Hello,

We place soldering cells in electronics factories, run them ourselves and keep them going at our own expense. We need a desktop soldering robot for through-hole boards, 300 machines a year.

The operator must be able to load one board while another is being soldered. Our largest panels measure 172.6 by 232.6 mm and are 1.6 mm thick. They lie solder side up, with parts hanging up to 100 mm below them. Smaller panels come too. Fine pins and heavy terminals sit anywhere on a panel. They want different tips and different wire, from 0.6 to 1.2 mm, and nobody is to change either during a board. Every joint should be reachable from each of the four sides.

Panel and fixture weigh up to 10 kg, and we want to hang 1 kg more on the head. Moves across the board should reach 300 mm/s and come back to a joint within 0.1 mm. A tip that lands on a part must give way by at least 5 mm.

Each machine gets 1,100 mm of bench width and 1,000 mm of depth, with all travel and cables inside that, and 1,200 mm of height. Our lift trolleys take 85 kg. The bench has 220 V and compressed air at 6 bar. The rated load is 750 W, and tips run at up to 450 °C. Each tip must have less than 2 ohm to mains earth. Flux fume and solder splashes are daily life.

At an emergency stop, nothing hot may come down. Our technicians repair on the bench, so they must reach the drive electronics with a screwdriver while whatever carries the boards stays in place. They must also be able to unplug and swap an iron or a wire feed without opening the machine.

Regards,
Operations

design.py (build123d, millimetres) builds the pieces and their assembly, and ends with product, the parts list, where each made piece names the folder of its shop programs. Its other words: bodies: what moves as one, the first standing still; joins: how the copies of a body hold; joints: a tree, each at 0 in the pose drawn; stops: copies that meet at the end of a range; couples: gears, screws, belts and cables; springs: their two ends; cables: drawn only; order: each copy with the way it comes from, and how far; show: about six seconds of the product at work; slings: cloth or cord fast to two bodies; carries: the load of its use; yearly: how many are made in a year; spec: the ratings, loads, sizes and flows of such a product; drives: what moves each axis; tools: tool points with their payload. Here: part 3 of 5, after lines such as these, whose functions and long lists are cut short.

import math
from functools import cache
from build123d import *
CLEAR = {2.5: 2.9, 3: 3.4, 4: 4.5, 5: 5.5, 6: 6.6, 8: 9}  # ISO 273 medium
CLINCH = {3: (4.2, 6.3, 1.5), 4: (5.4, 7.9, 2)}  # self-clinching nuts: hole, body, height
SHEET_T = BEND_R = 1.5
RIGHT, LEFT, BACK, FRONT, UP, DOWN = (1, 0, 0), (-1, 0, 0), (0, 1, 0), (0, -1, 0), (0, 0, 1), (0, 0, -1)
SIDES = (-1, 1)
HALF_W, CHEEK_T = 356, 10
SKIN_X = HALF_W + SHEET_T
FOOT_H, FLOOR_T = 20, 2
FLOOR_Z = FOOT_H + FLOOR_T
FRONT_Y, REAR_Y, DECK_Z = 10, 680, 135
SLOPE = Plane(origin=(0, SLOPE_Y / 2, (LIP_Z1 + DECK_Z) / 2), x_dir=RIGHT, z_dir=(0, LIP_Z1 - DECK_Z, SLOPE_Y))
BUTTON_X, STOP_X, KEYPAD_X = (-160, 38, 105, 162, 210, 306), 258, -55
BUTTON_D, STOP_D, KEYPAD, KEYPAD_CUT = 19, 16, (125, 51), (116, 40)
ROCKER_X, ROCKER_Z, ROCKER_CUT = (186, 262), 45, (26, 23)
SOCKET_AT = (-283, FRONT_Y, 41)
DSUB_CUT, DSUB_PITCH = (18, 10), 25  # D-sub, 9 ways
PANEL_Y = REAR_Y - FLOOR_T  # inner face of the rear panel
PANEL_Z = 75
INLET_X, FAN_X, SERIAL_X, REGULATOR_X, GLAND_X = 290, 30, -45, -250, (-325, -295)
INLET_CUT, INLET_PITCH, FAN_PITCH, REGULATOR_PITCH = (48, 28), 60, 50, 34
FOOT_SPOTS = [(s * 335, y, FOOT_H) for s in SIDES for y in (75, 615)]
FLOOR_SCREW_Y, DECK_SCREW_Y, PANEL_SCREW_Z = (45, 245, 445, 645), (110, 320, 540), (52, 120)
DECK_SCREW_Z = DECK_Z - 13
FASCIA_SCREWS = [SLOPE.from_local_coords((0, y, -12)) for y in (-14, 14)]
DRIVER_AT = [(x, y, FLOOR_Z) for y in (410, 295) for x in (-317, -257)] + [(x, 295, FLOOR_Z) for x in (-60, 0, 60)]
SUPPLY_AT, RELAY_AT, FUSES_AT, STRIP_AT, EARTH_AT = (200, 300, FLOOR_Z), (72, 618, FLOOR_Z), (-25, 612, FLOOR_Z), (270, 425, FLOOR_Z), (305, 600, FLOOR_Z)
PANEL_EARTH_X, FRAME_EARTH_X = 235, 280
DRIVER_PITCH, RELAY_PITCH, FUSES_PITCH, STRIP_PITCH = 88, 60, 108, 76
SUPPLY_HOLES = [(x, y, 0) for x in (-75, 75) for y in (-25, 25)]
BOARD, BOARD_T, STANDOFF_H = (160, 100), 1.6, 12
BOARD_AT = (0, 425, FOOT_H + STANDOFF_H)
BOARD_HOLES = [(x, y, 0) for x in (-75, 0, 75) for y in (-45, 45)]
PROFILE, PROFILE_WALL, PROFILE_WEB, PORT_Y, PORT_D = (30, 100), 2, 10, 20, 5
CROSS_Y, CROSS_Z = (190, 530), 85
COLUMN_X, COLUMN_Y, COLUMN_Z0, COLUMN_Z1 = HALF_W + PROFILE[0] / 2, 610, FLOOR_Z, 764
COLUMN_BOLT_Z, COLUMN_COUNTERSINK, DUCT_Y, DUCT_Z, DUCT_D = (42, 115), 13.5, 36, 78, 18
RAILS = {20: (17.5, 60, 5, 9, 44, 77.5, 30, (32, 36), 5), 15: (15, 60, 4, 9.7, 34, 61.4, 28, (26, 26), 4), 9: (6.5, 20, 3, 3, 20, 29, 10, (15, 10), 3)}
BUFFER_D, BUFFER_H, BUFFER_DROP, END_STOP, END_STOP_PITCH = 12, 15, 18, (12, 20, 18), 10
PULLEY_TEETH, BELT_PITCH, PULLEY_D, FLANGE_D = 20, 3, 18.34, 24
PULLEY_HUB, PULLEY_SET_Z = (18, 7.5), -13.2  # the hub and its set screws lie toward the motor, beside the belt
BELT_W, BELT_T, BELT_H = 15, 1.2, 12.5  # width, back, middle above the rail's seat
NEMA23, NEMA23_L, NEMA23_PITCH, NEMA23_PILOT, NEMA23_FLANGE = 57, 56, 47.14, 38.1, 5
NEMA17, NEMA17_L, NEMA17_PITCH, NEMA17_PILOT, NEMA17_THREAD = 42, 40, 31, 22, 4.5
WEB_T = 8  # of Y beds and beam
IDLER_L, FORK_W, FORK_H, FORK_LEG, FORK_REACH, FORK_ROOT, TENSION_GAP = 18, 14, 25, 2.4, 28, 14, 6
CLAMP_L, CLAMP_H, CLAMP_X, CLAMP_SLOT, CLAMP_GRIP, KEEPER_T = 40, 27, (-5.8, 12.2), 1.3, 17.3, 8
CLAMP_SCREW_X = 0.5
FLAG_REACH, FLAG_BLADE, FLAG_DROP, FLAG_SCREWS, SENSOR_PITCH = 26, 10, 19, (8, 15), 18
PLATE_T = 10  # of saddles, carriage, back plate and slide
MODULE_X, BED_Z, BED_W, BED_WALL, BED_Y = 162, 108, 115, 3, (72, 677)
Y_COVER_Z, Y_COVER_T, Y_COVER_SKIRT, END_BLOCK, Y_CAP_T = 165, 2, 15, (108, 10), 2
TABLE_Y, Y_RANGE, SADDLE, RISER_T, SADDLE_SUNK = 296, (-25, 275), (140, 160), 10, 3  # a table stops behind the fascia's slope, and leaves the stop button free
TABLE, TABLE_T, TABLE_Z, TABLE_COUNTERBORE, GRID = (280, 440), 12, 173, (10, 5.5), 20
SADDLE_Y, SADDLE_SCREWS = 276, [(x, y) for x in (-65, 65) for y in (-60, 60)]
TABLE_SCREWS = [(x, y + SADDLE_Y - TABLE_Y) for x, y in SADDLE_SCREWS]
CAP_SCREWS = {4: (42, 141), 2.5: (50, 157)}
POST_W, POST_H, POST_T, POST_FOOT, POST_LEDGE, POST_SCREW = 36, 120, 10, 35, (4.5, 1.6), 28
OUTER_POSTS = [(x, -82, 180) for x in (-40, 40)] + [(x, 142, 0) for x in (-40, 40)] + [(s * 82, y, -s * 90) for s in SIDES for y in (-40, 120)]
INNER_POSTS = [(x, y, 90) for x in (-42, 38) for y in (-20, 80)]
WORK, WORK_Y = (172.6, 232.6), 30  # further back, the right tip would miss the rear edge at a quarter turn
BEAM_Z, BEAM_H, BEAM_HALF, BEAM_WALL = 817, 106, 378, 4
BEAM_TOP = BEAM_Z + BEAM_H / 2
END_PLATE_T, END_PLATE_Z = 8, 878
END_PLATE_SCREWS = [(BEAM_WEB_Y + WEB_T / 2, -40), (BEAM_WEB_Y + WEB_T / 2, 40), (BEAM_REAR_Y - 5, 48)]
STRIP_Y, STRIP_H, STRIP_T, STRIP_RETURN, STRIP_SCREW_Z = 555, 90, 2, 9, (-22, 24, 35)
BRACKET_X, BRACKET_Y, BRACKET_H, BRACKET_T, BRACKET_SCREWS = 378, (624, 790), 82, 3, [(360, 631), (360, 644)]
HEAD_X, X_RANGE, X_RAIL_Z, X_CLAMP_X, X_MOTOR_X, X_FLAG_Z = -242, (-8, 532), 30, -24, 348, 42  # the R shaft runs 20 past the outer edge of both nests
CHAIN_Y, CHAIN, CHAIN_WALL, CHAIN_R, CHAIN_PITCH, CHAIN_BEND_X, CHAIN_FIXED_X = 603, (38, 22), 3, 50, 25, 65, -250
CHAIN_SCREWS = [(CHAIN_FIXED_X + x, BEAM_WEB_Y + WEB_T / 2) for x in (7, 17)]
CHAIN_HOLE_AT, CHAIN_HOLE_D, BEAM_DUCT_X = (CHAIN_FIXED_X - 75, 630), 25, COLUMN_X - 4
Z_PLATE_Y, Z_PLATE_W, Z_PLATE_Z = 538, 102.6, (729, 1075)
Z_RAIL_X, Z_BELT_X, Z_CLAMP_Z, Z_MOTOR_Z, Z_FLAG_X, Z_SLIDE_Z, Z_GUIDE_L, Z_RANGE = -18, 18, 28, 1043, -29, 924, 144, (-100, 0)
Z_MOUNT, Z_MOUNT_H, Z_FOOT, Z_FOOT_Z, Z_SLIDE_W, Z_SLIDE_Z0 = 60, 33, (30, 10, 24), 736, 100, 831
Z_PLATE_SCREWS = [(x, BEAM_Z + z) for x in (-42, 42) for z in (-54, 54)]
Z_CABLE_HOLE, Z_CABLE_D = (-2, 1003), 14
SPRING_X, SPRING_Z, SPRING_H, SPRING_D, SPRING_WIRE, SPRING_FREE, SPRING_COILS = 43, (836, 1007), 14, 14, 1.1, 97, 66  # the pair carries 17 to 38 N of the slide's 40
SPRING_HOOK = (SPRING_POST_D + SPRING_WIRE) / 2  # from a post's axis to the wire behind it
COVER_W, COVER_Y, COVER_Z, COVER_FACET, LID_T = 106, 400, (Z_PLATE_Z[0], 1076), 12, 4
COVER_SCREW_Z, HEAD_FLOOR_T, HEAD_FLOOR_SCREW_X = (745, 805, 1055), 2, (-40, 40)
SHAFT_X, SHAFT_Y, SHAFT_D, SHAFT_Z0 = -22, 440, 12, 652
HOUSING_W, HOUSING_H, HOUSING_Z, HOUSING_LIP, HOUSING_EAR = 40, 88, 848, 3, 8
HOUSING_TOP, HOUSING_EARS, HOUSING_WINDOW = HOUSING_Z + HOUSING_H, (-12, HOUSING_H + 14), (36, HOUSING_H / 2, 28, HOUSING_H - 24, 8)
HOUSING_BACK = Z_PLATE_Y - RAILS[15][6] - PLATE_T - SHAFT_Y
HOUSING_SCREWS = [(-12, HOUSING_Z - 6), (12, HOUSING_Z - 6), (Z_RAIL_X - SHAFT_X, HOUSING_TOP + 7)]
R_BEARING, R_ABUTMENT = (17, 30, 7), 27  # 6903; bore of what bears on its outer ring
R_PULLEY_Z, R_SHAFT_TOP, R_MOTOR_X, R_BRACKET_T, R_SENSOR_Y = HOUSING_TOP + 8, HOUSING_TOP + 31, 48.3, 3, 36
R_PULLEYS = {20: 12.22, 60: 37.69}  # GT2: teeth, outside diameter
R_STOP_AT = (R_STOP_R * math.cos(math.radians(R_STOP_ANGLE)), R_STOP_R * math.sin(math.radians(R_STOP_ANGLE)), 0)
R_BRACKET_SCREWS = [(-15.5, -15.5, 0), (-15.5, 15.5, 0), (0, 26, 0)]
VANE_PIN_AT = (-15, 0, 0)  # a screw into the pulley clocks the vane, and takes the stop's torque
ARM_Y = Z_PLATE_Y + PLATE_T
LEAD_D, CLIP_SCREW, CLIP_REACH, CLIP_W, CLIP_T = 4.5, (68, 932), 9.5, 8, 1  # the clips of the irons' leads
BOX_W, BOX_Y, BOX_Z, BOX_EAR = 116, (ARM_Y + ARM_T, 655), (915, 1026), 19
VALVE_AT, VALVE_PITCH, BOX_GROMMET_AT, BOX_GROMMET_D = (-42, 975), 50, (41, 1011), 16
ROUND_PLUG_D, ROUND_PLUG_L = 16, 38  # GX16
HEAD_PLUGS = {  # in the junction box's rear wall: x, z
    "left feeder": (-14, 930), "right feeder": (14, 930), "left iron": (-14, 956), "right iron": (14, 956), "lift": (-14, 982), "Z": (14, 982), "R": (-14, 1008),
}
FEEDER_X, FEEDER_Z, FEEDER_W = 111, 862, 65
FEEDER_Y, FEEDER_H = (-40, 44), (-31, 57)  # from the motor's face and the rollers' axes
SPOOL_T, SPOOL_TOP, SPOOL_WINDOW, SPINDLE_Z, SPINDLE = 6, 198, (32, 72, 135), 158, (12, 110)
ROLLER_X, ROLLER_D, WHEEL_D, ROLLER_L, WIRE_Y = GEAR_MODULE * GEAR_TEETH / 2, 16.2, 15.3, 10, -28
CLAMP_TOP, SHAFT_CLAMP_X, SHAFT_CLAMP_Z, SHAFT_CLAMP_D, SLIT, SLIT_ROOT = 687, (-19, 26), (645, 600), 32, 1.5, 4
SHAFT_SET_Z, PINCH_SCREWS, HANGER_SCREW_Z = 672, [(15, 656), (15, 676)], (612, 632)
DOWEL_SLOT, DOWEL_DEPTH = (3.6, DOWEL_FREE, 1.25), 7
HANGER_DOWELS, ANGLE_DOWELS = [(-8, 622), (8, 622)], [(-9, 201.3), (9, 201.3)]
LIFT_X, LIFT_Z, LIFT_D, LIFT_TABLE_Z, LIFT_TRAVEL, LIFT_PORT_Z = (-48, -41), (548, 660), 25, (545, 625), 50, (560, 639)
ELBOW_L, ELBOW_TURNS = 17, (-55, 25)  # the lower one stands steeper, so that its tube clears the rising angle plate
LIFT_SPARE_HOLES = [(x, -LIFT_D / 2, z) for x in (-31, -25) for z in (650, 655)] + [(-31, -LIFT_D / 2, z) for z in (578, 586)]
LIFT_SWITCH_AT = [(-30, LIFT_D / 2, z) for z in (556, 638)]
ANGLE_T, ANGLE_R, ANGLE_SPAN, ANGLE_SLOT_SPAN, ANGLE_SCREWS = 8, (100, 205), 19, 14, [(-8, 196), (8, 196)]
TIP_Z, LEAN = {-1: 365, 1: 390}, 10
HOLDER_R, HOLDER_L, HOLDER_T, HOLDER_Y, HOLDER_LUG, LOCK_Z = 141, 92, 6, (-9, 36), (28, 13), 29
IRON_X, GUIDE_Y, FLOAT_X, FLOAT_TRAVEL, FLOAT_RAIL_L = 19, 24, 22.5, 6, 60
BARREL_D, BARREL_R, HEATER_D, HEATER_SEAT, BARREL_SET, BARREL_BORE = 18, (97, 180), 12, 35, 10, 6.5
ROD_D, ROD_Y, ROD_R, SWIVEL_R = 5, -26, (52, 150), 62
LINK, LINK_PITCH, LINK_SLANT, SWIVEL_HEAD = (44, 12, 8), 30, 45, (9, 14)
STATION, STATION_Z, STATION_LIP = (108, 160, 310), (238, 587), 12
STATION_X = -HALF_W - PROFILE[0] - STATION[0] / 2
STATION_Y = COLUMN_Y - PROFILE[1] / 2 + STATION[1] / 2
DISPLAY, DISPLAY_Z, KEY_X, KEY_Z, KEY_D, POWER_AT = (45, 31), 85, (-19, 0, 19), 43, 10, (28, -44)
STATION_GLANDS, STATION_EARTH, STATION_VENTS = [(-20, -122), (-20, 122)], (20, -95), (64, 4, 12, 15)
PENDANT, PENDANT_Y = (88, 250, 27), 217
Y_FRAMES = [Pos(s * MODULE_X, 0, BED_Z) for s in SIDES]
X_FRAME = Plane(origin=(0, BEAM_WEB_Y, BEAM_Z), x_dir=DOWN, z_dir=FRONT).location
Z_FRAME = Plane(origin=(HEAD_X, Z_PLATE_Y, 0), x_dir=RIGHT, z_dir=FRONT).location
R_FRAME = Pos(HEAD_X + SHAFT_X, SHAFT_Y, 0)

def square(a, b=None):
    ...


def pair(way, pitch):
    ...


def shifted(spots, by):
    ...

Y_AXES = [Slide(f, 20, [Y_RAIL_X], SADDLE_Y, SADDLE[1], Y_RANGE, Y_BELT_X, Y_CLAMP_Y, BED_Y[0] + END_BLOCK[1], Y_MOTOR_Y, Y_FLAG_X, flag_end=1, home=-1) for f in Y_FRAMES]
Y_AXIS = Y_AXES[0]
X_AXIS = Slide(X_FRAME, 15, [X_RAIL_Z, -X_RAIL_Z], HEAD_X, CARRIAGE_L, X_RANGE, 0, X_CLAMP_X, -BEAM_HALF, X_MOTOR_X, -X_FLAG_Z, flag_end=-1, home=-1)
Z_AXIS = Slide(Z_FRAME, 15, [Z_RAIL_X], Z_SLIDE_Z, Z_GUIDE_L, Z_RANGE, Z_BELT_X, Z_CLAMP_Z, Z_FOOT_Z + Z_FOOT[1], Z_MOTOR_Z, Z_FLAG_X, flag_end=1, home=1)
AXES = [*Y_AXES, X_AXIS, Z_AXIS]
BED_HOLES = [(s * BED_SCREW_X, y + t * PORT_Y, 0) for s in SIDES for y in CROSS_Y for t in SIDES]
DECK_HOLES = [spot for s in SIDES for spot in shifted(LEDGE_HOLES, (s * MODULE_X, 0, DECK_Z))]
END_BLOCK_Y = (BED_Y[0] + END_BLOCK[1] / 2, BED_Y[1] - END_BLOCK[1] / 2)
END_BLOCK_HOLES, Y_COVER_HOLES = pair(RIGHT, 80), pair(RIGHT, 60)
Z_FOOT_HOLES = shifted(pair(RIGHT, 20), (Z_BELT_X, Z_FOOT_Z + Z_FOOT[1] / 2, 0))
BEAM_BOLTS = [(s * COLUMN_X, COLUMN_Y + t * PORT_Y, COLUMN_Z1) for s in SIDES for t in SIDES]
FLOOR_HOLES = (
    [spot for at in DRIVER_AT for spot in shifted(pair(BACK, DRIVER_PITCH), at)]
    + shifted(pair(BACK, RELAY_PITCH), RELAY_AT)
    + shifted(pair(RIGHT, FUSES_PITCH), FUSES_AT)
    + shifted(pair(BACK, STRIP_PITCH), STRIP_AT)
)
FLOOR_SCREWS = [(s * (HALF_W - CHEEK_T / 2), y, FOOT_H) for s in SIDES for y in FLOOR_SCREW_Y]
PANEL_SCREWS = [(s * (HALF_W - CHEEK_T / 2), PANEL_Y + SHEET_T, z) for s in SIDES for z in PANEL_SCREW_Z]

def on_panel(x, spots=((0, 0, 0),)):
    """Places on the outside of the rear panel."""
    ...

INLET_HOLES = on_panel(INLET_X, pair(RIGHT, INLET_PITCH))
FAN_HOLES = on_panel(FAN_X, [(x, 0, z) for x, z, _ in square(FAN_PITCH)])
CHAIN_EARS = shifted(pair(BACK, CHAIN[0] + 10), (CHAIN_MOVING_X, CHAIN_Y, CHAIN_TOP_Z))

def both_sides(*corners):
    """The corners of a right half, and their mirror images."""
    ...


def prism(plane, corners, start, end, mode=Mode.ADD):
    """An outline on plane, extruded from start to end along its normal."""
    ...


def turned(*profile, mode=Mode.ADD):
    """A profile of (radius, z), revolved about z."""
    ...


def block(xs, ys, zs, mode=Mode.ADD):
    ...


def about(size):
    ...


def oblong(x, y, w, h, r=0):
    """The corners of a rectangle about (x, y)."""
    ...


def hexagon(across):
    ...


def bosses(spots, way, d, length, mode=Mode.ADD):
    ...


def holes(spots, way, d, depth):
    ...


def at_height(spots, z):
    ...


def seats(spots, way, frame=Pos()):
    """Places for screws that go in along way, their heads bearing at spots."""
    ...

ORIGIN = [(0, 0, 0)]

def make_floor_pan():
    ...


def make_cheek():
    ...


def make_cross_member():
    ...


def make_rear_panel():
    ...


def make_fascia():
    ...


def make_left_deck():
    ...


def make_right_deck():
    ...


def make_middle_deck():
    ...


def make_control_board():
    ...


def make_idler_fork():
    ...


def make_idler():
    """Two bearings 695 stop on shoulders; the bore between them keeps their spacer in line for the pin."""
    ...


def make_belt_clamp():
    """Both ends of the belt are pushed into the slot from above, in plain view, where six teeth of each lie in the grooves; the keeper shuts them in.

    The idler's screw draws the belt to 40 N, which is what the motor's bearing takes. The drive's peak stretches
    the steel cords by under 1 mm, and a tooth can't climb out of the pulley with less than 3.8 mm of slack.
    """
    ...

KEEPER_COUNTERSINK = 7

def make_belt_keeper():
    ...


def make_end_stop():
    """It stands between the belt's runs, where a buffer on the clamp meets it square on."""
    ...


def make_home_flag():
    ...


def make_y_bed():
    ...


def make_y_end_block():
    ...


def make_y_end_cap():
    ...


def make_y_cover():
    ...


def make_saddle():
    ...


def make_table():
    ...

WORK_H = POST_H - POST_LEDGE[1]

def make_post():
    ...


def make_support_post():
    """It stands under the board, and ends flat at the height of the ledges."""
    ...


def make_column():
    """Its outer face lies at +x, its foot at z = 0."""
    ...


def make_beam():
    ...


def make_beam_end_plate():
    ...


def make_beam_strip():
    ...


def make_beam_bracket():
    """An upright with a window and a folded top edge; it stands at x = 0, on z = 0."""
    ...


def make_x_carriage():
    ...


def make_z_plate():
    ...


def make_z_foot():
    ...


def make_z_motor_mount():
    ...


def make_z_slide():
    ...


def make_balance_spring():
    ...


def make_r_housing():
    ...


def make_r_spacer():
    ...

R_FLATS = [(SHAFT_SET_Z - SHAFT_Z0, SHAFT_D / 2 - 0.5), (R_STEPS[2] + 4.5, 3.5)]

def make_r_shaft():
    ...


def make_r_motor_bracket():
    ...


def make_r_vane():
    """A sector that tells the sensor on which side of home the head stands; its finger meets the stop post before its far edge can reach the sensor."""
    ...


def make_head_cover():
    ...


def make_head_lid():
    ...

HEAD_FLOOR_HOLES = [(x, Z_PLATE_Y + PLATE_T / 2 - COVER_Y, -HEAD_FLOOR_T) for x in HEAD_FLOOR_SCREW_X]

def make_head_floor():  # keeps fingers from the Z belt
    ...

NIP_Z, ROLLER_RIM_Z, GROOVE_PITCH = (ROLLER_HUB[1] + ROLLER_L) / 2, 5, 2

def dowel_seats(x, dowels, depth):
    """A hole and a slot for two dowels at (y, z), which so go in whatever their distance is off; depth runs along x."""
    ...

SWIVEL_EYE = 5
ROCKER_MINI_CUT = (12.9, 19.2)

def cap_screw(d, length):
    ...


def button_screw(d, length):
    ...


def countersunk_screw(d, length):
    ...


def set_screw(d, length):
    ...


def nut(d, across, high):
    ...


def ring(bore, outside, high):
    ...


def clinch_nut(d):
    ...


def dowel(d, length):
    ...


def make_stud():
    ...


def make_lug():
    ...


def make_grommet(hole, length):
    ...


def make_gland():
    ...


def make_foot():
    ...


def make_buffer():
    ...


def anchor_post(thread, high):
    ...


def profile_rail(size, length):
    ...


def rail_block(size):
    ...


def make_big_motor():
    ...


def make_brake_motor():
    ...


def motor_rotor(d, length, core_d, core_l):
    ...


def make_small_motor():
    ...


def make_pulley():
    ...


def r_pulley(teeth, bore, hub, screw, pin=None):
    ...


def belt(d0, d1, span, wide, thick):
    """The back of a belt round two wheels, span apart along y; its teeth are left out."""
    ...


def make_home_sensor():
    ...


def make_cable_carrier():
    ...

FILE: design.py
LIFT_GUIDE = [(LIFT_X[1], 4), (LIFT_X[1] + 2, 4), (LIFT_X[1] + 2, 7), (LIFT_X[1] + 5, 7)]


def lift_guide(gap):
    half = [(x + gap * grow, y + gap) for (x, y), grow in zip(LIFT_GUIDE, (-1, -1, -1, 1))]
    return half + [(x, -y) for x, y in reversed(half)]


@cache
def make_lift_body():
    with BuildPart() as body:
        block((LIFT_X[1] + 0.2, SHAFT_CLAMP_X[0]), about(LIFT_D), LIFT_Z)
        prism(Plane.XY, lift_guide(0.04), LIFT_Z[0] + 5, LIFT_Z[1] - 7, Mode.SUBTRACT)
        holes([(SHAFT_CLAMP_X[0], 0, z) for z in HANGER_SCREW_Z], LEFT, 4, 9)
        dowel_seats(SHAFT_CLAMP_X[0], HANGER_DOWELS, -DOWEL_DEPTH)
        holes(LIFT_SWITCH_AT, FRONT, 2.5, 5)
        holes(LIFT_SPARE_HOLES, BACK, 2.5, 4)
        holes([(SHAFT_CLAMP_X[0] - 9, -LIFT_D / 2, z) for z in LIFT_PORT_Z], BACK, 5, 6)
    return body.part


@cache
def make_lift_table():
    with BuildPart() as table:
        block(LIFT_X, about(LIFT_D), LIFT_TABLE_Z)
        prism(Plane.XY, lift_guide(0), LIFT_Z[0] + 5, LIFT_Z[1] - 7 - LIFT_TRAVEL)
        holes([(LIFT_X[0], y, TIP_Z[-1] + z) for y, z in ANGLE_SCREWS], RIGHT, 4, LIFT_X[1] - LIFT_X[0])
        dowel_seats(LIFT_X[0], [(y, TIP_Z[-1] + z) for y, z in ANGLE_DOWELS], 5)
    return table.part


LIFT_SWITCH_L = 20


@cache
def make_lift_switch():
    with BuildPart() as switch:
        block(about(6), (-3, 3), (0, 2))
        block(about(6), (3, LIFT_SWITCH_L), (0, 4))
        holes(ORIGIN, UP, CLEAR[2.5], 2)
    return switch.part


@cache
def make_air_elbow():
    with BuildPart() as elbow:
        turned((0, -4), (2.5, -4), (2.5, 0), (4.5, 0), (4.5, 20, 1), (1.5, 20), (1.5, 23), (3, 23), (3, 26, 0.5), (0, 26))
        prism(Plane.XY, hexagon(7), 20, 22)  # locks the throttle's needle
        bosses([(0, 0, 12)], RIGHT, 10, ELBOW_L)
        holes([(ELBOW_L, 0, 12)], LEFT, 4.1, 10)
    return elbow.part


@cache
def make_heater():
    r, top = HEATER_D / 2, BARREL_R[0] + HEATER_SEAT
    with BuildPart() as heater:
        turned((3, 12), (6, 12), (7.5, 14), (7.5, 20), (r, 22), (r, 58), (r - 0.5, 58), (r - 0.5, 66), (r - 0.02, 66), (r - 0.02, top), (0, top), (0, 30), (3, 30))
    return heater.part


@cache
def make_tip():
    with BuildPart() as tip:
        turned((0, 0), (0.6, 0), (3, 10), (3, 30), (0, 30))
    return tip.part


NEEDLE_L = 90


@cache
def make_needle():
    with BuildPart() as needle:
        turned((0.65, 2), (1, 2), (1, 20), (2.5, 23), (2.5, 70), (3.5, 70), (3.5, 87), (5, 87), (5, NEEDLE_L), (0.65, NEEDLE_L))
        prism(Plane.XY, hexagon(8), 72, 84)
        holes([(0, 0, NEEDLE_L)], DOWN, 3, NEEDLE_L - 71)  # for the tube
    return needle.part


# ---------------------------------------------------------------- bought electrics; panel parts have the panel's face at z = 0


def snap_in(w, h, depth, panel):
    """A body that fills a cut-out, with a barb behind the panel on two sides."""
    block(about(w - 0.2), about(h - 0.2), (-depth, 0))
    for s in SIDES:
        prism(Plane.XZ, [(s * (w / 2 - 0.1), -panel), (s * (w / 2 + 0.5), -panel), (s * (w / 2 - 0.1), -panel - 5)], *about(h / 3))


def flanged(w, length, high, pitch):
    block(about(w), about(length), (0, high))
    prism(Plane.XY, oblong(0, 0, w, pitch + 10, 2), 0, 3)
    holes(pair(BACK, pitch), UP, CLEAR[4], 3)

@cache
def make_push_button():
    with BuildPart() as button:
        turned((0, -30), (7, -30), (7, -18), (BUTTON_D / 2, -18), (BUTTON_D / 2, 0), (11, 0), (11, 0.6), (9.5, 2), (7.4, 2), (7.4, 1), (7, 1), (7, 2.4, 0.3), (0, 2.4))
    return button.part


@cache
def make_stop_button():
    with BuildPart() as button:
        turned((0, -36), (7, -36), (7, -14), (STOP_D / 2, -14), (STOP_D / 2, 0), (11, 0), (11, 6), (7, 6), (7, 10), (15.5, 10), (15.5, 17, 3), (0, 20))
    return button.part


@cache
def make_rocker_case():
    with BuildPart() as case:
        prism(Plane.XY, oblong(0, 0, 31, 28, 1), 0, 2.5)
        snap_in(*ROCKER_CUT, 24, FLOOR_T)
        block(about(21), about(19), (-2, 2.5), Mode.SUBTRACT)
    return case.part


@cache
def make_rocker():
    with BuildPart() as rocker:
        prism(Plane.YZ, [(-9.5, -2), (9.5, -2), (9.5, 6.5), (0, 3.5), (-9.5, 3)], *about(21))
    return rocker.part


@cache
def make_station_switch():
    w, h = ROCKER_MINI_CUT
    with BuildPart() as switch:
        prism(Plane.XY, oblong(0, 0, 17, 23, 1), 0, 2)
        prism(Plane.YZ, [(-8.3, 2), (8.3, 2), (8.3, 5), (0, 3), (-8.3, 3)], *about(11))
        snap_in(w, h, 17, SHEET_T)
    return switch.part


@cache
def make_station_key():
    r = KEY_D / 2
    with BuildPart() as key:
        turned((0, -16), (r - 0.5, -16), (r - 0.5, -6), (r + 0.3, -SHEET_T), (r - 0.1, -SHEET_T), (r - 0.1, 0), (6.5, 0), (6.5, 3, 1.5), (0, 3))
    return key.part


@cache
def make_pid_module():
    with BuildPart() as module:
        prism(Plane.XY, oblong(0, 0, DISPLAY[0] + 3, DISPLAY[1] + 3, 1), 0, 1)
        snap_in(*DISPLAY, 6.5, SHEET_T)
        block(about(DISPLAY[0] - 3), about(DISPLAY[1] - 1), (-70, -6.5))
    return module.part


KEYPAD_FACE, KEYPAD_DIGITS = (101, 40), (-28, 5, 28, 14)
KEYPAD_KEYS = [(x, -10) for x in (-39, -29, -19)] + [(2, 10), (2, -2), (15, 4), (28, 4), (41, 10), (41, -2), (14, -11), (29, -11)]


@cache
def make_keypad_case():
    with BuildPart() as case:
        prism(Plane.XY, oblong(0, 0, *KEYPAD, 3), 0, 3)
        snap_in(*KEYPAD_CUT, 18, SHEET_T)
        prism(Plane.XY, oblong(0, 0, *KEYPAD_FACE), 1, 3, Mode.SUBTRACT)
    return case.part


@cache
def make_keypad_face():
    with BuildPart() as face:
        prism(Plane.XY, oblong(0, 0, *KEYPAD_FACE), 1.6, 2.6)
        prism(Plane.XY, oblong(*KEYPAD_DIGITS), 1.6, 2.6, Mode.SUBTRACT)
        for spot in KEYPAD_KEYS:
            prism(Plane.XY, oblong(*spot, 8, 8, 1.5), 1.6, 2.6, Mode.SUBTRACT)
    return face.part


@cache
def make_keypad_keys():
    with BuildPart() as keys:
        prism(Plane.XY, oblong(0, 0, *KEYPAD_FACE), 1, 1.6)
        for spot in KEYPAD_KEYS:
            prism(Plane.XY, oblong(*spot, 8, 8, 1.5), 1.6, 3.4)
    return keys.part


@cache
def make_keypad_display():
    with BuildPart() as display:
        prism(Plane.XY, oblong(*KEYPAD_DIGITS), 1.6, 2.5)
    return display.part


DSUB_SHELL = both_sides((7.5, -4.2, 2), (8.6, 4.2, 2))


@cache
def make_socket():
    """Its flange lies behind the panel, at z = 0."""
    with BuildPart() as socket:
        prism(Plane.XY, oblong(0, 0, 31, 12.5, 1), -4, 0)
        prism(Plane.XY, DSUB_SHELL, -10, 8)
        holes(pair(RIGHT, DSUB_PITCH), DOWN, 2.5, 4)
    return socket.part


PLUG_L = 46


@cache
def make_plug():
    with BuildPart() as plug:
        prism(Plane.XZ, both_sides((16, 0), (16, 20, 2), (7, 32, 2), (5, PLUG_L)), *about(15))
        bosses(shifted(pair(RIGHT, DSUB_PITCH), (0, 0, 20)), UP, 5, 22)
        prism(Plane.XY, DSUB_SHELL, 0, 4.5, Mode.SUBTRACT)
    return plug.part


PENDANT_SCREEN, PENDANT_KEYS = (0, 64, 66, 82), (0, -51, 72, 124)


@cache
def make_pendant_case():
    with BuildPart() as case:
        prism(Plane.XY, oblong(0, 0, *PENDANT[:2], 10), 0, PENDANT[2])
        fillet(case.edges().group_by(Axis.Z)[-1], 3)
        for field in (PENDANT_SCREEN, PENDANT_KEYS):
            prism(Plane.XY, oblong(*field, 2), PENDANT[2] - 2, PENDANT[2], Mode.SUBTRACT)
        prism(Plane.XZ.shift_origin((0, 0, 15)).offset(PENDANT[1] / 2), DSUB_SHELL, 0, 4.5)
    return case.part


@cache
def make_pendant_screen():
    with BuildPart() as screen:
        prism(Plane.XY, oblong(*PENDANT_SCREEN, 2), PENDANT[2] - 2, PENDANT[2] - 1)
    return screen.part


@cache
def make_pendant_keys():
    with BuildPart() as keys:
        prism(Plane.XY, oblong(*PENDANT_KEYS, 2), PENDANT[2] - 2, PENDANT[2] - 0.5)
        with BuildSketch(Plane.XY.offset(PENDANT[2] - 0.5)):
            with Locations(PENDANT_KEYS[:2]), GridLocations(14, 13.5, 5, 9):
                Rectangle(11, 9.5)
        extrude(amount=1)
    return keys.part


@cache
def make_driver():
    with BuildPart() as driver:
        flanged(56, 76, 33, DRIVER_PITCH)
        block((16, 28), about(76), (20, 33), Mode.SUBTRACT)  # the row of screw terminals
        with Locations((-8, 0, 33)), GridLocations(6, 0, 6, 1):
            Box(3, 76, 16, mode=Mode.SUBTRACT)
    return driver.part


@cache
def make_supply():
    with BuildPart() as supply:
        block(about(215), about(115), (0, 30))
        block((93.5, 107.5), about(115), (18, 30), Mode.SUBTRACT)  # the row of screw terminals
        holes([(50, 0, 30)], DOWN, 56, 1)
        holes(SUPPLY_HOLES, UP, 4, 7)
    return supply.part


@cache
def make_relay():
    with BuildPart() as relay:
        flanged(34, 48, 32, RELAY_PITCH)
    return relay.part


@cache
def make_fuse_block():
    with BuildPart() as fuses:
        flanged(44, 96, 26, FUSES_PITCH)
        block((-22, -10), about(96), (14, 26), Mode.SUBTRACT)  # the row of screw terminals
        with Locations((6, 0, 26)), GridLocations(0, 11, 1, 8):
            Box(19, 5, 8)
    return fuses.part


@cache
def make_round_socket():
    with BuildPart() as socket:
        turned((0, -11), (6, -11), (6, -8), (ROUND_PLUG_D / 2, -8), (ROUND_PLUG_D / 2, 0), (9.5, 0), (9.5, 2), (ROUND_PLUG_D / 2, 2), (ROUND_PLUG_D / 2, 7), (0, 7))
    return socket.part


@cache
def make_round_plug():
    """Its ring screws on the socket; its tail clamps the lead."""
    with BuildPart() as plug:
        turned((0, 7), (ROUND_PLUG_D / 2, 7), (ROUND_PLUG_D / 2, 2.5), (9.2, 2.5), (9.2, 12), (7.5, 12), (7.5, 26), (5.5, 30), (5.5, ROUND_PLUG_L), (0, ROUND_PLUG_L))
    return plug.part


@cache
def make_terminal_strip():
    with BuildPart() as strip:
        flanged(24, 64, 16, STRIP_PITCH)
        with Locations((0, 0, 16)), GridLocations(0, 10, 1, 6):
            Box(24, 8, 10, mode=Mode.SUBTRACT)
    return strip.part


@cache
def make_valve():
    with BuildPart() as valve:
        flanged(18, 38, 30, VALVE_PITCH)
    return valve.part


@cache
def make_inlet():
    with BuildPart() as inlet:
        prism(Plane.XY, oblong(0, 0, INLET_PITCH + 10, INLET_CUT[1] + 5, 4), 0, 3)
        prism(Plane.XY, oblong(0, 0, INLET_CUT[0] - 0.6, INLET_CUT[1] - 0.6, 2), -50, 0)
        prism(Plane.XY, both_sides((8, -8), (12, -4), (12, 8)), -14, 3, Mode.SUBTRACT)  # IEC 60320 C14
        holes(pair(RIGHT, INLET_PITCH), UP, CLEAR[3], 3)
    return inlet.part


@cache
def make_fan():
    with BuildPart() as fan:
        with BuildSketch():
            RectangleRounded(60, 60, 4)
            Circle(28.5, mode=Mode.SUBTRACT)
            Circle(12)
            with PolarLocations(20, 7):
                Rectangle(18, 2.5)
        extrude(amount=-20)
        holes(square(FAN_PITCH), DOWN, 3, 10)
    return fan.part


@cache
def make_regulator():
    with BuildPart() as regulator:
        block(about(44), about(36), (0, 40))
        bosses([(0, 18, 20)], BACK, 28, 32)
        bosses([(0, -18, 20)], FRONT, 30, 34)
        bosses([(0, 0, 40)], UP, 32, 12)
        bosses(ORIGIN, DOWN, 9, 10)
        holes(pair(RIGHT, REGULATOR_PITCH), UP, 4, 9)
    return regulator.part


@cache
def make_work():
    """Two circuit boards in one panel, lying solder side up."""
    with BuildPart() as work:
        block(about(WORK[0]), about(WORK[1]), (0, POST_LEDGE[1]))
        with Locations((0, 10, 0)), GridLocations(56, 0, 3, 1):
            Box(48, 2, 4, mode=Mode.SUBTRACT)
        with Locations((-25, 20, 0)), GridLocations(0, 50, 1, 3):
            Box(9, 5, 4, mode=Mode.SUBTRACT)
    return work.part


# ---------------------------------------------------------------- places


def facing(spot, way, across=RIGHT):
    """A place with z along way."""
    return Plane(origin=spot, x_dir=across, z_dir=way).location


TABLES = [Pos(s * MODULE_X, TABLE_Y, TABLE_Z) for s in SIDES]
POSTS = [table * Pos(x, y, TABLE_T) * Rot(0, 0, turn) for table in TABLES for x, y, turn in OUTER_POSTS]
SUPPORTS = [TABLES[1] * Pos(x, y, TABLE_T) * Rot(0, 0, turn) for x, y, turn in INNER_POSTS]
COLUMNS = [Pos(s * COLUMN_X, COLUMN_Y, COLUMN_Z0) * Rot(0, 0, 90 - s * 90) for s in SIDES]
MOTORS = [a.frame * (Pos(a.belt_x, a.motor, Z_MOUNT_H) * Rot(180, 0, 0) if a is Z_AXIS else Pos(a.belt_x, a.motor, -WEB_T)) for a in AXES]
PULLEYS = [a.frame * Pos(a.belt_x, a.motor, BELT_H) for a in AXES]
HUBS = [motor * Pos(0, 0, WEB_T + BELT_H) for motor in MOTORS]
CLAMPS = [a.frame * Pos(a.clamp) for a in AXES]
IDLERS = [a.frame * Pos(a.belt_x, a.idler, BELT_H) for a in AXES]
R_SENSOR = R_FRAME * facing((0, R_SENSOR_Y, R_SHAFT_TOP + 1), FRONT, UP)
SENSORS = [a.frame * Pos(a.sensor) for a in AXES] + [R_SENSOR]
R_MOTOR = R_FRAME * Pos(R_MOTOR_X, 0, HOUSING_TOP)
R_BEARINGS = [R_FRAME * Pos(0, 0, z) for z in (HOUSING_Z + HOUSING_LIP, HOUSING_TOP - R_BEARING[2] - 0.1)]
HEAD = Pos(HEAD_X, 0, 0)
COVER = Pos(HEAD_X, COVER_Y, COVER_Z[0])
FEEDERS = {s: Pos(HEAD_X + s * FEEDER_X, ARM_Y - SPOOL_T - FEEDER_Y[1], FEEDER_Z) for s in SIDES}
FEED_MOTORS = [f * facing((-s * ROLLER_X, 0, 0), FRONT, DOWN) for s, f in FEEDERS.items()]
FEED_AXLES = [f * facing((s * ROLLER_X, 0, 0), FRONT, (s, 0, 0)) for s, f in FEEDERS.items()]
ROLLER_Z = -WIRE_Y - NIP_Z
ANGLE_X = {-1: LIFT_X[0] - ANGLE_T, 1: 0}
IRONS = {s: R_FRAME * Pos(ANGLE_X[s], 0, TIP_Z[s]) * Rot(-LEAN, 0, 0) for s in SIDES}
FLOATS = [f * facing((s * HOLDER_T, GUIDE_Y, HOLDER_R), (s, 0, 0), (0, s, 0)) for s, f in IRONS.items()]
BARRELS = [f * Pos(s * IRON_X, 0, 0) for s, f in IRONS.items()]
SWIVELS = [Vector(0, ROD_Y, SWIVEL_R), Vector(0, ROD_Y, SWIVEL_R) - Vector(0, math.cos(math.radians(LINK_SLANT)), math.sin(math.radians(LINK_SLANT))) * LINK_PITCH]
NEEDLE_AIM = Vector(0, -1.5, 1)
NEEDLE_WAY = (SWIVELS[1] - NEEDLE_AIM).normalized()
NEEDLES = [b * facing(NEEDLE_AIM, NEEDLE_WAY) for b in BARRELS]
PINS = [b * facing(spot - Vector(s * SWIVEL_EYE, 0, 0), (s, 0, 0), way.cross(Vector(RIGHT))) for s, b in zip(SIDES, BARRELS) for spot, way in zip(SWIVELS, (Vector(UP), NEEDLE_WAY))]
LINK_UP = Vector(0, -math.sin(math.radians(LINK_SLANT)), math.cos(math.radians(LINK_SLANT)))
LINKS = [b * facing((SWIVELS[0] + SWIVELS[1]) / 2 - Vector(s * (SWIVEL_EYE + LINK[2] / 2), 0, 0), RIGHT, LINK_UP) for s, b in zip(SIDES, BARRELS)]
ELBOWS = [R_FRAME * facing((SHAFT_CLAMP_X[0] - 9, -LIFT_D / 2, z), FRONT, LEFT) * Rot(0, 0, turn) for z, turn in zip(LIFT_PORT_Z, ELBOW_TURNS)]
LIFT_SWITCHES = [R_FRAME * facing(spot, BACK, LEFT) for spot in LIFT_SWITCH_AT]
STATIONS = [Pos(STATION_X, STATION_Y, z) for z in STATION_Z]
SUPPLIES = [station * facing((SHEET_T - STATION[0] / 2, 0, 0), RIGHT, DOWN) for station in STATIONS]
FACES = [station * facing((0, -STATION[1] / 2, 0), FRONT) for station in STATIONS]
GLANDS = [facing(on_panel(x)[0], BACK) for x in GLAND_X] + [station * facing((-x, STATION[1] / 2, z), BACK) for station in STATIONS for x, z in STATION_GLANDS]
EARTHS = [  # floor, both station faces, rear panel, frame
    facing(EARTH_AT, UP, FRONT), *[face * facing((*STATION_EARTH, -SHEET_T), DOWN, LEFT) for face in FACES],
    facing((PANEL_EARTH_X, PANEL_Y, PANEL_Z), FRONT, DOWN), facing((FRAME_EARTH_X, CROSS_Y[1] + PORT_Y, CROSS_Z + PROFILE[0] / 2), UP, BACK),
]
CLIPS = [HEAD * facing((s * CLIP_SCREW[0], BOX_Y[0] + SHEET_T, CLIP_SCREW[1]), BACK, (s, 0, 0)) for s in SIDES]
FASCIA = SLOPE.location
ROCKERS = [facing((x, FRONT_Y, ROCKER_Z), FRONT) for x in ROCKER_X]
SOCKETS = [facing(SOCKET_AT, FRONT) * Pos(0, 0, -FLOOR_T), facing((SERIAL_X, PANEL_Y, PANEL_Z), BACK, LEFT)]
PLUGS = [SOCKETS[0] * Pos(0, 0, 3.5), facing((0, PENDANT_Y - PENDANT[1] / 2, DECK_Z + 15), FRONT)]
ON_DECK = Pos(0, PENDANT_Y, DECK_Z)
VALVE = HEAD * facing((VALVE_AT[0], BOX_Y[1] - SHEET_T, VALVE_AT[1]), FRONT)
CONNECTORS = {name: HEAD * facing((x, BOX_Y[1], z), BACK) for name, (x, z) in HEAD_PLUGS.items()}
HANDS = ["left", "right"]


def flipped(s, about_axis):
    """The left copy of a pair is the right one turned over."""
    return Rot(*[180 * (s < 0) * k for k in about_axis])


def screwed(frames, spots, way):
    return [place for frame in frames for place in seats(spots, way, frame)]


def on_rail(axis):
    return seats(at_height(axis.rail_holes, RAILS[axis.rail][3]), DOWN, axis.frame)


def on_carriage(axis, spots, sunk=0):
    return seats(at_height(spots, axis.height + PLATE_T - sunk), DOWN, axis.frame)


if __name__ == "__main__":
    assembly = Compound(children=[
        # base
        Pos() * make_floor_pan(),  # Floor pan-1
        *[Pos(spot) * make_foot() for spot in FOOT_SPOTS],  # Foot
        *[Pos(x, y, FLOOR_Z) * nut(8, 13, 6.8) for x, y, _ in FOOT_SPOTS],  # Foot nut
        *[Pos(s * (HALF_W - CHEEK_T / 2), 0, 0) * make_cheek() for s in SIDES],  # Cheek
        *[p * button_screw(4, 10) for p in seats(FLOOR_SCREWS, UP)],  # Floor screw
        *[facing((0, y, CROSS_Z), LEFT, UP) * make_cross_member() for y in CROSS_Y],  # Cross member
        *[p * button_screw(6, 25) for s in SIDES for p in seats([(s * HALF_W, y + t * PORT_Y, CROSS_Z) for y in CROSS_Y for t in SIDES], (-s, 0, 0))],  # Cross member screw
        Pos() * make_rear_panel(),  # Rear panel-1
        *[p * button_screw(4, 10) for p in seats(PANEL_SCREWS, FRONT)],  # Panel screw
        Pos() * make_fascia(),  # Fascia-1
        Pos() * make_left_deck(),  # Left deck-1
        Pos() * make_middle_deck(),  # Middle deck-1
        Pos() * make_right_deck(),  # Right deck-1
        *[p * button_screw(3, 6) for p in seats(DECK_HOLES, DOWN)],  # Deck screw
        *[p * button_screw(4, 10) for s in SIDES for p in seats(shifted(FASCIA_SCREWS + [(0, y, DECK_SCREW_Z) for y in DECK_SCREW_Y], (s * SKIN_X, 0, 0)), (-s, 0, 0))],  # Skin screw
        # electrics of the base
        *[Pos(spot) * make_driver() for spot in DRIVER_AT],  # Stepper driver
        Pos(RELAY_AT) * make_relay(),  # Stop relay-1
        Pos(FUSES_AT) * Rot(0, 0, 90) * make_fuse_block(),  # Fuse block-1
        Pos(STRIP_AT) * make_terminal_strip(),  # Terminal strip-1
        *[p * clinch_nut(4) for p in seats(at_height(FLOOR_HOLES, FOOT_H), UP)],  # Tray nut
        *[p * button_screw(4, 8) for p in seats(at_height(FLOOR_HOLES, FLOOR_Z + 3), DOWN)],  # Tray screw
        *[EARTHS[k] * Pos(0, 0, -t) * make_stud() for k, t in ((0, FLOOR_T), (3, SHEET_T))],  # Earth stud
        *[p * Pos(0, 0, -SHEET_T) * make_stud() for p in EARTHS[1:3]],  # Face earth stud
        *[p * ring(4.3, 8, 0.8) for p in EARTHS],  # Earth lock washer
        *[p * Pos(0, 0, 0.8) * make_lug() for p in EARTHS],  # Earth lug
        *[p * Pos(0, 0, 1.6) * nut(4, 7, 3.2) for p in EARTHS[:4]],  # Earth nut
        EARTHS[4] * Pos(0, 0, 1.6) * button_screw(4, 8),  # Earth screw-1
        Pos(SUPPLY_AT) * make_supply(),  # Power supply-1
        *[p * button_screw(4, 6) for p in screwed([Pos(SUPPLY_AT) * Pos(0, 0, -FLOOR_T)] + [p * Pos(0, 0, -SHEET_T) for p in SUPPLIES], SUPPLY_HOLES, UP)],  # Supply screw
        *[Pos(x, y, FOOT_H) * ring(3, CLINCH[3][0], STANDOFF_H) for x, y, _ in shifted(BOARD_HOLES, BOARD_AT)],  # Standoff
        Pos(BOARD_AT) * make_control_board(),  # Control board-1
        *[p * button_screw(3, 6) for p in seats(at_height(BOARD_HOLES, BOARD_T), DOWN, Pos(BOARD_AT))],  # Board screw
        facing(on_panel(INLET_X)[0], BACK) * make_inlet(),  # Mains inlet-1
        *[p * clinch_nut(3) for p in seats(shifted(INLET_HOLES, (0, -SHEET_T, 0)), BACK)],  # Inlet nut
        *[p * button_screw(3, 6) for p in seats(shifted(INLET_HOLES, (0, 3, 0)), FRONT)],  # Inlet screw
        facing((FAN_X, PANEL_Y, PANEL_Z), BACK) * make_fan(),  # Fan-1
        *[p * button_screw(3, 8) for p in seats(FAN_HOLES, FRONT)],  # Fan screw
        facing(on_panel(REGULATOR_X)[0], BACK, LEFT) * make_regulator(),  # Air regulator-1
        *[p * button_screw(4, 6) for p in seats(shifted(pair(RIGHT, REGULATOR_PITCH), (REGULATOR_X, PANEL_Y, PANEL_Z)), BACK)],  # Regulator screw
        *[p * make_gland() for p in GLANDS],  # Gland
        *[p * Pos(0, 0, -SHEET_T - 6) * nut(12, 18, 6) for p in GLANDS],  # Gland nut
        *[p * make_socket() for p in SOCKETS],  # Serial socket
        *[p * button_screw(2.5, 6) for socket, t in zip(SOCKETS, (FLOOR_T, SHEET_T)) for p in seats(at_height(pair(RIGHT, DSUB_PITCH), t), DOWN, socket)],  # Socket screw
        *[p * make_rocker_case() for p in ROCKERS[:1]],  # Feed switch
        *[p * make_rocker() for p in ROCKERS[:1]],  # Feed switch rocker
        *[p * make_rocker_case() for p in ROCKERS[1:]],  # Mains switch
        *[p * make_rocker() for p in ROCKERS[1:]],  # Mains switch rocker
        *[FASCIA * Pos(x, 0, 0) * make_push_button() for x in BUTTON_X],  # Push button
        *[FASCIA * Pos(x, 0, -SHEET_T - 3) * nut(BUTTON_D, 22, 3) for x in BUTTON_X],  # Button nut
        FASCIA * Pos(STOP_X, 0, 0) * make_stop_button(),  # Emergency stop button-1
        FASCIA * Pos(STOP_X, 0, -SHEET_T - 3) * nut(STOP_D, 19, 3),  # Stop button nut-1
        FASCIA * Pos(KEYPAD_X, 0, 0) * make_keypad_case(),  # Keypad case-1
        FASCIA * Pos(KEYPAD_X, 0, 0) * make_keypad_face(),  # Keypad face-1
        FASCIA * Pos(KEYPAD_X, 0, 0) * make_keypad_keys(),  # Keypad keys-1
        FASCIA * Pos(KEYPAD_X, 0, 0) * make_keypad_display(),  # Keypad display-1
        ON_DECK * make_pendant_case(),  # Pendant case-1
        ON_DECK * make_pendant_screen(),  # Pendant screen-1
        ON_DECK * make_pendant_keys(),  # Pendant keys-1
        *[p * make_plug() for p in PLUGS],  # Pendant plug
        # what the four belt axes have alike: left Y, right Y, X, Z
        *[p * make_big_motor() for p in MOTORS[:3]],  # Axis motor
        *[p * motor_rotor(8, 24, 38, 33.6) for p in MOTORS[:3]],  # Axis motor rotor
        MOTORS[3] * make_brake_motor(),  # Z motor-1
        MOTORS[3] * motor_rotor(8, 24, 38, 33.6),  # Z motor rotor-1
        *[p * cap_screw(4, 12) for p in screwed(MOTORS[:3], at_height(square(NEMA23_PITCH), -NEMA23_FLANGE), UP)],  # Motor screw
        *[p * cap_screw(4, 45) for p in screwed(MOTORS[3:], at_height(square(NEMA23_PITCH), -NEMA23_FLANGE), UP)],  # Z motor screw
        *[p * make_pulley() for p in HUBS],  # Pulley
        *[p * set_screw(4, 5) for hub in HUBS for p in seats([(-8.5, 0, PULLEY_SET_Z)], RIGHT, hub) + seats([(0, -9, PULLEY_SET_Z)], BACK, hub)],  # Pulley set screw
        *[p * Pos(0, 0, -BELT_H) * make_idler_fork() for p in IDLERS],  # Idler fork
        *[p * make_idler() for p in IDLERS],  # Idler
        *[p * Pos(0, 0, z) * ring(5, 7.6, 4) for p in IDLERS for z in (-IDLER_L / 2, IDLER_L / 2 - 4)],  # Idler bearing inner ring
        *[p * Pos(0, 0, z) * ring(8.1, 13, 4) for p in IDLERS for z in (-IDLER_L / 2, IDLER_L / 2 - 4)],  # Idler bearing outer ring
        *[p * Pos(0, 0, 4 - IDLER_L / 2) * ring(5.1, 7, IDLER_L - 8) for p in IDLERS],  # Idler spacer
        *[p * Pos(0, 0, z) * ring(5.1, 7, 1) for p in IDLERS for z in (-IDLER_L / 2 - 1, IDLER_L / 2)],  # Idler shim
        *[p * Pos(0, 0, -12) * dowel(5, 24) for p in IDLERS],  # Idler pin
        *[p * cap_screw(5, 25) for a, t in zip(AXES, (END_BLOCK[1], END_BLOCK[1], END_PLATE_T, Z_FOOT[1])) for p in seats([(a.belt_x, a.anchor - t, BELT_H)], BACK, a.frame)],  # Tension screw
        *[a.frame * facing((a.belt_x, a.anchor, BELT_H), BACK) * nut(5, 8, 2.5) for a in AXES],  # Tension nut
        *[p * belt(PULLEY_D, PULLEY_D, Y_AXIS.motor - Y_AXIS.idler, BELT_W, BELT_T) for p in IDLERS[:2]],  # Y belt
        IDLERS[2] * belt(PULLEY_D, PULLEY_D, X_AXIS.motor - X_AXIS.idler, BELT_W, BELT_T),  # X belt-1
        IDLERS[3] * belt(PULLEY_D, PULLEY_D, Z_AXIS.motor - Z_AXIS.idler, BELT_W, BELT_T),  # Z belt-1
        *[p * make_belt_clamp() for p in CLAMPS],  # Belt clamp
        *[p * make_belt_keeper() for p in CLAMPS],  # Belt keeper
        *[p * Pos(CLAMP_SCREW_X, 0, 1.12 * 3 - KEEPER_COUNTERSINK / 2) * countersunk_screw(3, 12) for p in CLAMPS],  # Keeper screw
        *[p * cap_screw(4, 25) for a in AXES for p in on_carriage(a, a.clamp_holes)],  # Belt clamp screw
        *[p * facing((CLAMP_SCREW_X, s * CLAMP_L / 2, -BUFFER_DROP), (0, s, 0)) * make_buffer() for p in CLAMPS for s in SIDES],  # Buffer
        *[a.frame * Pos(spot) * make_end_stop() for a in AXES for spot in a.stops],  # End stop
        *[p * cap_screw(5, 25) for a in AXES for p in seats(at_height(a.stop_holes, END_STOP[2]), DOWN, a.frame)],  # End stop screw
        *[p * make_home_sensor() for p in SENSORS],  # Home sensor
        *[p * Pos(0, 0, -WEB_T) * ring(4, 6, WEB_T) for p in SENSORS[:4]],  # Sensor grommet
        *[p * button_screw(3, 8) for p in screwed(SENSORS, at_height(pair(BACK, SENSOR_PITCH), 3), DOWN)],  # Sensor screw
        *[a.frame * a.flag * make_home_flag() for a in AXES],  # Home flag
        *[p * button_screw(3, 8) for a in AXES for p in seats([(x, -SHEET_T, PLATE_T / 2) for x in FLAG_SCREWS], BACK, a.frame * a.flag)],  # Flag screw
        # Y modules and tables
        *[f * make_y_bed() for f in Y_FRAMES],  # Y bed
        *[p * cap_screw(5, 16) for p in screwed(Y_FRAMES, BED_HOLES, DOWN)],  # Bed screw
        *[f * Pos(Y_AXIS.rails[0]) * profile_rail(20, Y_AXIS.rail_l) for f in Y_FRAMES],  # Y rail
        *[p * cap_screw(5, 16) for a in Y_AXES for p in on_rail(a)],  # Y rail screw
        *[f * Pos(spot) * rail_block(20) for f in Y_FRAMES for spot in Y_AXIS.blocks],  # Y rail block
        *[f * Pos(0, y, 0) * make_y_end_block() for f in Y_FRAMES for y in END_BLOCK_Y],  # Y end block
        *[p * cap_screw(4, 16) for p in screwed([f * Pos(0, y, -WEB_T) for f in Y_FRAMES for y in END_BLOCK_Y], END_BLOCK_HOLES, UP)],  # End block screw
        *[Pos(s * MODULE_X, y, 0) * make_y_end_cap() for s in SIDES for y in (BED_Y[0], BED_Y[1] + Y_CAP_T)],  # Y end cap
        *[p * button_screw(4, 10) for y, way in ((BED_Y[0] - Y_CAP_T, BACK), (BED_Y[1] + Y_CAP_T, FRONT)) for p in seats([(s * MODULE_X + t * CAP_SCREWS[4][0], y, CAP_SCREWS[4][1]) for s in SIDES for t in SIDES], way)],  # End cap screw
        *[p * button_screw(2.5, 6) for y, way in ((BED_Y[0] - Y_CAP_T, BACK), (BED_Y[1] + Y_CAP_T, FRONT)) for p in seats([(s * MODULE_X + t * CAP_SCREWS[2.5][0], y, CAP_SCREWS[2.5][1]) for s in SIDES for t in SIDES], way)],  # Small end cap screw
        *[Pos(s * MODULE_X, 0, Y_COVER_Z) * make_y_cover() for s in SIDES],  # Y cover
        *[p * button_screw(3, 8) for p in screwed([Pos(s * MODULE_X, y, Y_COVER_Z) for s in SIDES for y in END_BLOCK_Y], Y_COVER_HOLES, DOWN)],  # Y cover screw
        *[f * Pos(0, SADDLE_Y, 0) * make_saddle() for f in Y_FRAMES],  # Saddle
        *[p * cap_screw(5, 12) for a in Y_AXES for p in on_carriage(a, a.block_holes, SADDLE_SUNK)],  # Saddle screw
        *[p * make_table() for p in TABLES],  # Table
        *[p * cap_screw(5, 16) for p in screwed(TABLES, at_height(TABLE_SCREWS, TABLE_T - 5.5), DOWN)],  # Table screw

        *[p * make_post() for p in POSTS],  # Post
        *[p * make_support_post() for p in SUPPORTS],  # Support post
        *[p * button_screw(4, 20) for p in screwed(POSTS + SUPPORTS, shifted(pair(RIGHT, GRID), (0, POST_SCREW, POST_T)), DOWN)],  # Post screw
        TABLES[0] * Pos(0, WORK_Y, TABLE_T + WORK_H) * make_work(),  # Work panel-1
        # bridge and X
        *[p * make_column() for p in COLUMNS],  # Column
        *[p * countersunk_screw(6, 40) for p in screwed(COLUMNS, [(PROFILE[0] / 2, s * PORT_Y, z - COLUMN_Z0) for s in SIDES for z in COLUMN_BOLT_Z], LEFT)],  # Column screw
        *[facing((s * (HALF_W - CHEEK_T), COLUMN_Y + DUCT_Y, DUCT_Z), (-s, 0, 0), UP) * make_grommet(DUCT_D, CHEEK_T + PROFILE_WALL) for s in SIDES],  # Duct grommet
        X_FRAME * make_beam(),  # Beam-1
        *[Pos(s * BEAM_DUCT_X, COLUMN_Y + DUCT_Y, COLUMN_Z1) * ring(DUCT_D - 2, DUCT_D, BEAM_WALL) for s in SIDES],  # Beam grommet
        Pos(*CHAIN_HOLE_AT, BEAM_TOP) * make_grommet(CHAIN_HOLE_D, BEAM_WALL),  # Carrier grommet-1
        *[p * cap_screw(6, 20) for p in seats(at_height(BEAM_BOLTS, COLUMN_Z1 + BEAM_WALL), DOWN)],  # Beam screw
        *[X_FRAME * Pos(spot) * profile_rail(15, X_AXIS.rail_l) for spot in X_AXIS.rails],  # X rail
        *[p * cap_screw(4, 16) for p in on_rail(X_AXIS)],  # X rail screw
        *[X_FRAME * Pos(spot) * rail_block(15) for spot in X_AXIS.blocks],  # X rail block
        X_FRAME * Pos(0, HEAD_X, 0) * make_x_carriage(),  # X carriage-1
        *[p * cap_screw(4, 10) for a in (X_AXIS, Z_AXIS) for p in on_carriage(a, a.block_holes, 4.5)],  # Block screw
        *[Pos(s * (BEAM_HALF + END_PLATE_T / 2), 0, BEAM_Z) * make_beam_end_plate() for s in SIDES],  # Beam end plate
        *[p * button_screw(4, 16) for s in SIDES for p in seats([(s * (BEAM_HALF + END_PLATE_T), y, BEAM_Z + z) for y, z in END_PLATE_SCREWS], (-s, 0, 0))],  # End plate screw
        Pos(0, STRIP_Y, BEAM_Z) * make_beam_strip(),  # Beam strip-1
        *[p * button_screw(3, 8) for p in seats([(s * (BEAM_HALF + END_PLATE_T / 2), STRIP_Y, BEAM_Z + z) for s in SIDES for z in STRIP_SCREW_Z], BACK)],  # Strip screw
        Pos(BRACKET_X, 0, BEAM_TOP) * make_beam_bracket(),  # Beam bracket-1
        *[p * button_screw(4, 8) for p in seats(at_height(BRACKET_SCREWS, BEAM_TOP + BRACKET_T) + at_height(CHAIN_SCREWS, BEAM_TOP + CHAIN_WALL), DOWN)],  # Beam top screw
        Pos() * make_cable_carrier(),  # Cable carrier-1
        *[p * button_screw(3, 6) for p in seats(shifted(CHAIN_EARS, (HEAD_X + 3, 0, 0)), LEFT)],  # Carrier screw
        # Z
        Z_FRAME * make_z_plate(),  # Z plate-1
        Z_FRAME * facing((*Z_CABLE_HOLE, -PLATE_T), DOWN) * make_grommet(Z_CABLE_D, PLATE_T),  # Z grommet-1
        *[p * button_screw(5, 20) for p in seats(at_height(Z_PLATE_SCREWS, 0), DOWN, Z_FRAME)],  # Z plate screw
        Z_FRAME * Pos(Z_AXIS.rails[0]) * profile_rail(15, Z_AXIS.rail_l),  # Z rail-1
        *[p * cap_screw(4, 16) for p in on_rail(Z_AXIS)],  # Z rail screw
        *[Z_FRAME * Pos(spot) * rail_block(15) for spot in Z_AXIS.blocks],  # Z rail block
        Z_FRAME * Pos(Z_BELT_X, Z_FOOT_HOLES[0][1], 0) * make_z_foot(),  # Z foot-1
        *[p * cap_screw(4, 16) for p in seats(at_height(Z_FOOT_HOLES, -PLATE_T), UP, Z_FRAME)],  # Z foot screw
        Z_FRAME * Pos(Z_BELT_X, Z_MOTOR_Z, 0) * make_z_motor_mount(),  # Z motor mount-1
        Z_FRAME * make_z_slide(),  # Z slide-1
        *[Z_FRAME * p * anchor_post(8, 23) for z, height, way in zip(SPRING_Z, (Z_AXIS.height, 0), (DOWN, UP)) for p in [facing((s * SPRING_X, z, height), way) for s in SIDES]],  # Spring post
        *[Z_FRAME * facing((s * SPRING_X, SPRING_Z[0] - SPRING_HOOK, SPRING_H), BACK) * make_balance_spring() for s in SIDES],  # Balance spring
        COVER * make_head_cover(),  # Head cover-1
        COVER * Pos(0, 0, COVER_Z[1] - COVER_Z[0]) * make_head_lid(),  # Head lid-1
        *[p * button_screw(3, 8) for s in SIDES for p in seats([(s * COVER_W / 2, Z_PLATE_Y + PLATE_T / 2, z) for z in COVER_SCREW_Z], (-s, 0, 0), HEAD)],  # Cover screw
        COVER * make_head_floor(),  # Head floor-1
        *[p * button_screw(3, 8) for p in seats(HEAD_FLOOR_HOLES, UP, COVER)],  # Head floor screw
        # R
        R_FRAME * Pos(0, 0, HOUSING_Z) * make_r_housing(),  # R housing-1
        *[p * cap_screw(5, 16) for p in seats([(x, HOUSING_BACK - HOUSING_EAR, z) for x, z in HOUSING_SCREWS], BACK, R_FRAME)],  # Housing screw
        *[p * ring(R_BEARING[0], 21.2, R_BEARING[2]) for p in R_BEARINGS],  # R bearing inner ring
        *[p * ring(21.7, *R_BEARING[1:]) for p in R_BEARINGS],  # R bearing outer ring
        R_BEARINGS[0] * Pos(0, 0, R_BEARING[2]) * make_r_spacer(),  # R spacer-1
        R_FRAME * Pos(0, 0, SHAFT_Z0) * make_r_shaft(),  # R shaft-1
        R_BEARINGS[1] * Pos(0, 0, R_BEARING[2]) * ring(10.5, 20, 2),  # R shim-1
        R_BEARINGS[1] * Pos(0, 0, R_BEARING[2] + 2) * nut(10, 16, 5),  # R lock nut-1
        R_FRAME * Pos(0, 0, HOUSING_TOP) * make_r_motor_bracket(),  # R motor bracket-1
        *[p * cap_screw(3, 8) for p in seats(at_height(R_BRACKET_SCREWS, HOUSING_TOP + R_BRACKET_T), DOWN, R_FRAME)],  # R bracket screw
        R_FRAME * Pos(R_STOP_AT) * Pos(0, 0, HOUSING_TOP + R_BRACKET_T) * anchor_post(10, 32),  # R stop post-1
        *[p * cap_screw(3, 6) for p in seats(at_height(square(NEMA17_PITCH), R_BRACKET_T), DOWN, R_MOTOR)],  # R motor screw
        *[p * make_small_motor() for p in [R_MOTOR, *FEED_MOTORS]],  # Small motor
        *[p * motor_rotor(5, 30, 26, 21.6) for p in [R_MOTOR, *FEED_MOTORS]],  # Small motor rotor
        R_FRAME * Pos(R_MOTOR_X, 0, R_PULLEY_Z) * r_pulley(20, 5, 16, 3),  # R motor pulley-1
        R_FRAME * Pos(0, 0, R_PULLEY_Z) * r_pulley(60, 8, 24, 4, VANE_PIN_AT),  # R shaft pulley-1
        *[p * set_screw(3, 5) for p in seats([(R_MOTOR_X - 7, 0, R_PULLEY_Z + 4.5)], RIGHT, R_FRAME)],  # R motor set screw
        *[p * set_screw(4, 8) for p in seats([(-R_FLATS[1][1] - 8, 0, R_PULLEY_Z + 4.5)], RIGHT, R_FRAME)],  # R shaft set screw
        R_FRAME * Pos(0, 0, R_PULLEY_Z + 11.5) * Rot(0, 0, -90) * belt(R_PULLEYS[60], R_PULLEYS[20], R_MOTOR_X, 6, 0.7),  # R belt-1
        R_FRAME * Pos(0, 0, R_SHAFT_TOP) * make_r_vane(),  # R vane-1
        R_FRAME * Pos(0, 0, R_SHAFT_TOP + SHEET_T) * button_screw(4, 10),  # Vane screw-1
        R_FRAME * Pos(VANE_PIN_AT) * Pos(0, 0, R_SHAFT_TOP - 7) * ring(3.2, 6, 7),  # Vane spacer-1
        R_FRAME * Pos(VANE_PIN_AT) * Pos(0, 0, R_SHAFT_TOP + SHEET_T) * cap_screw(3, 16),  # Vane drive screw-1
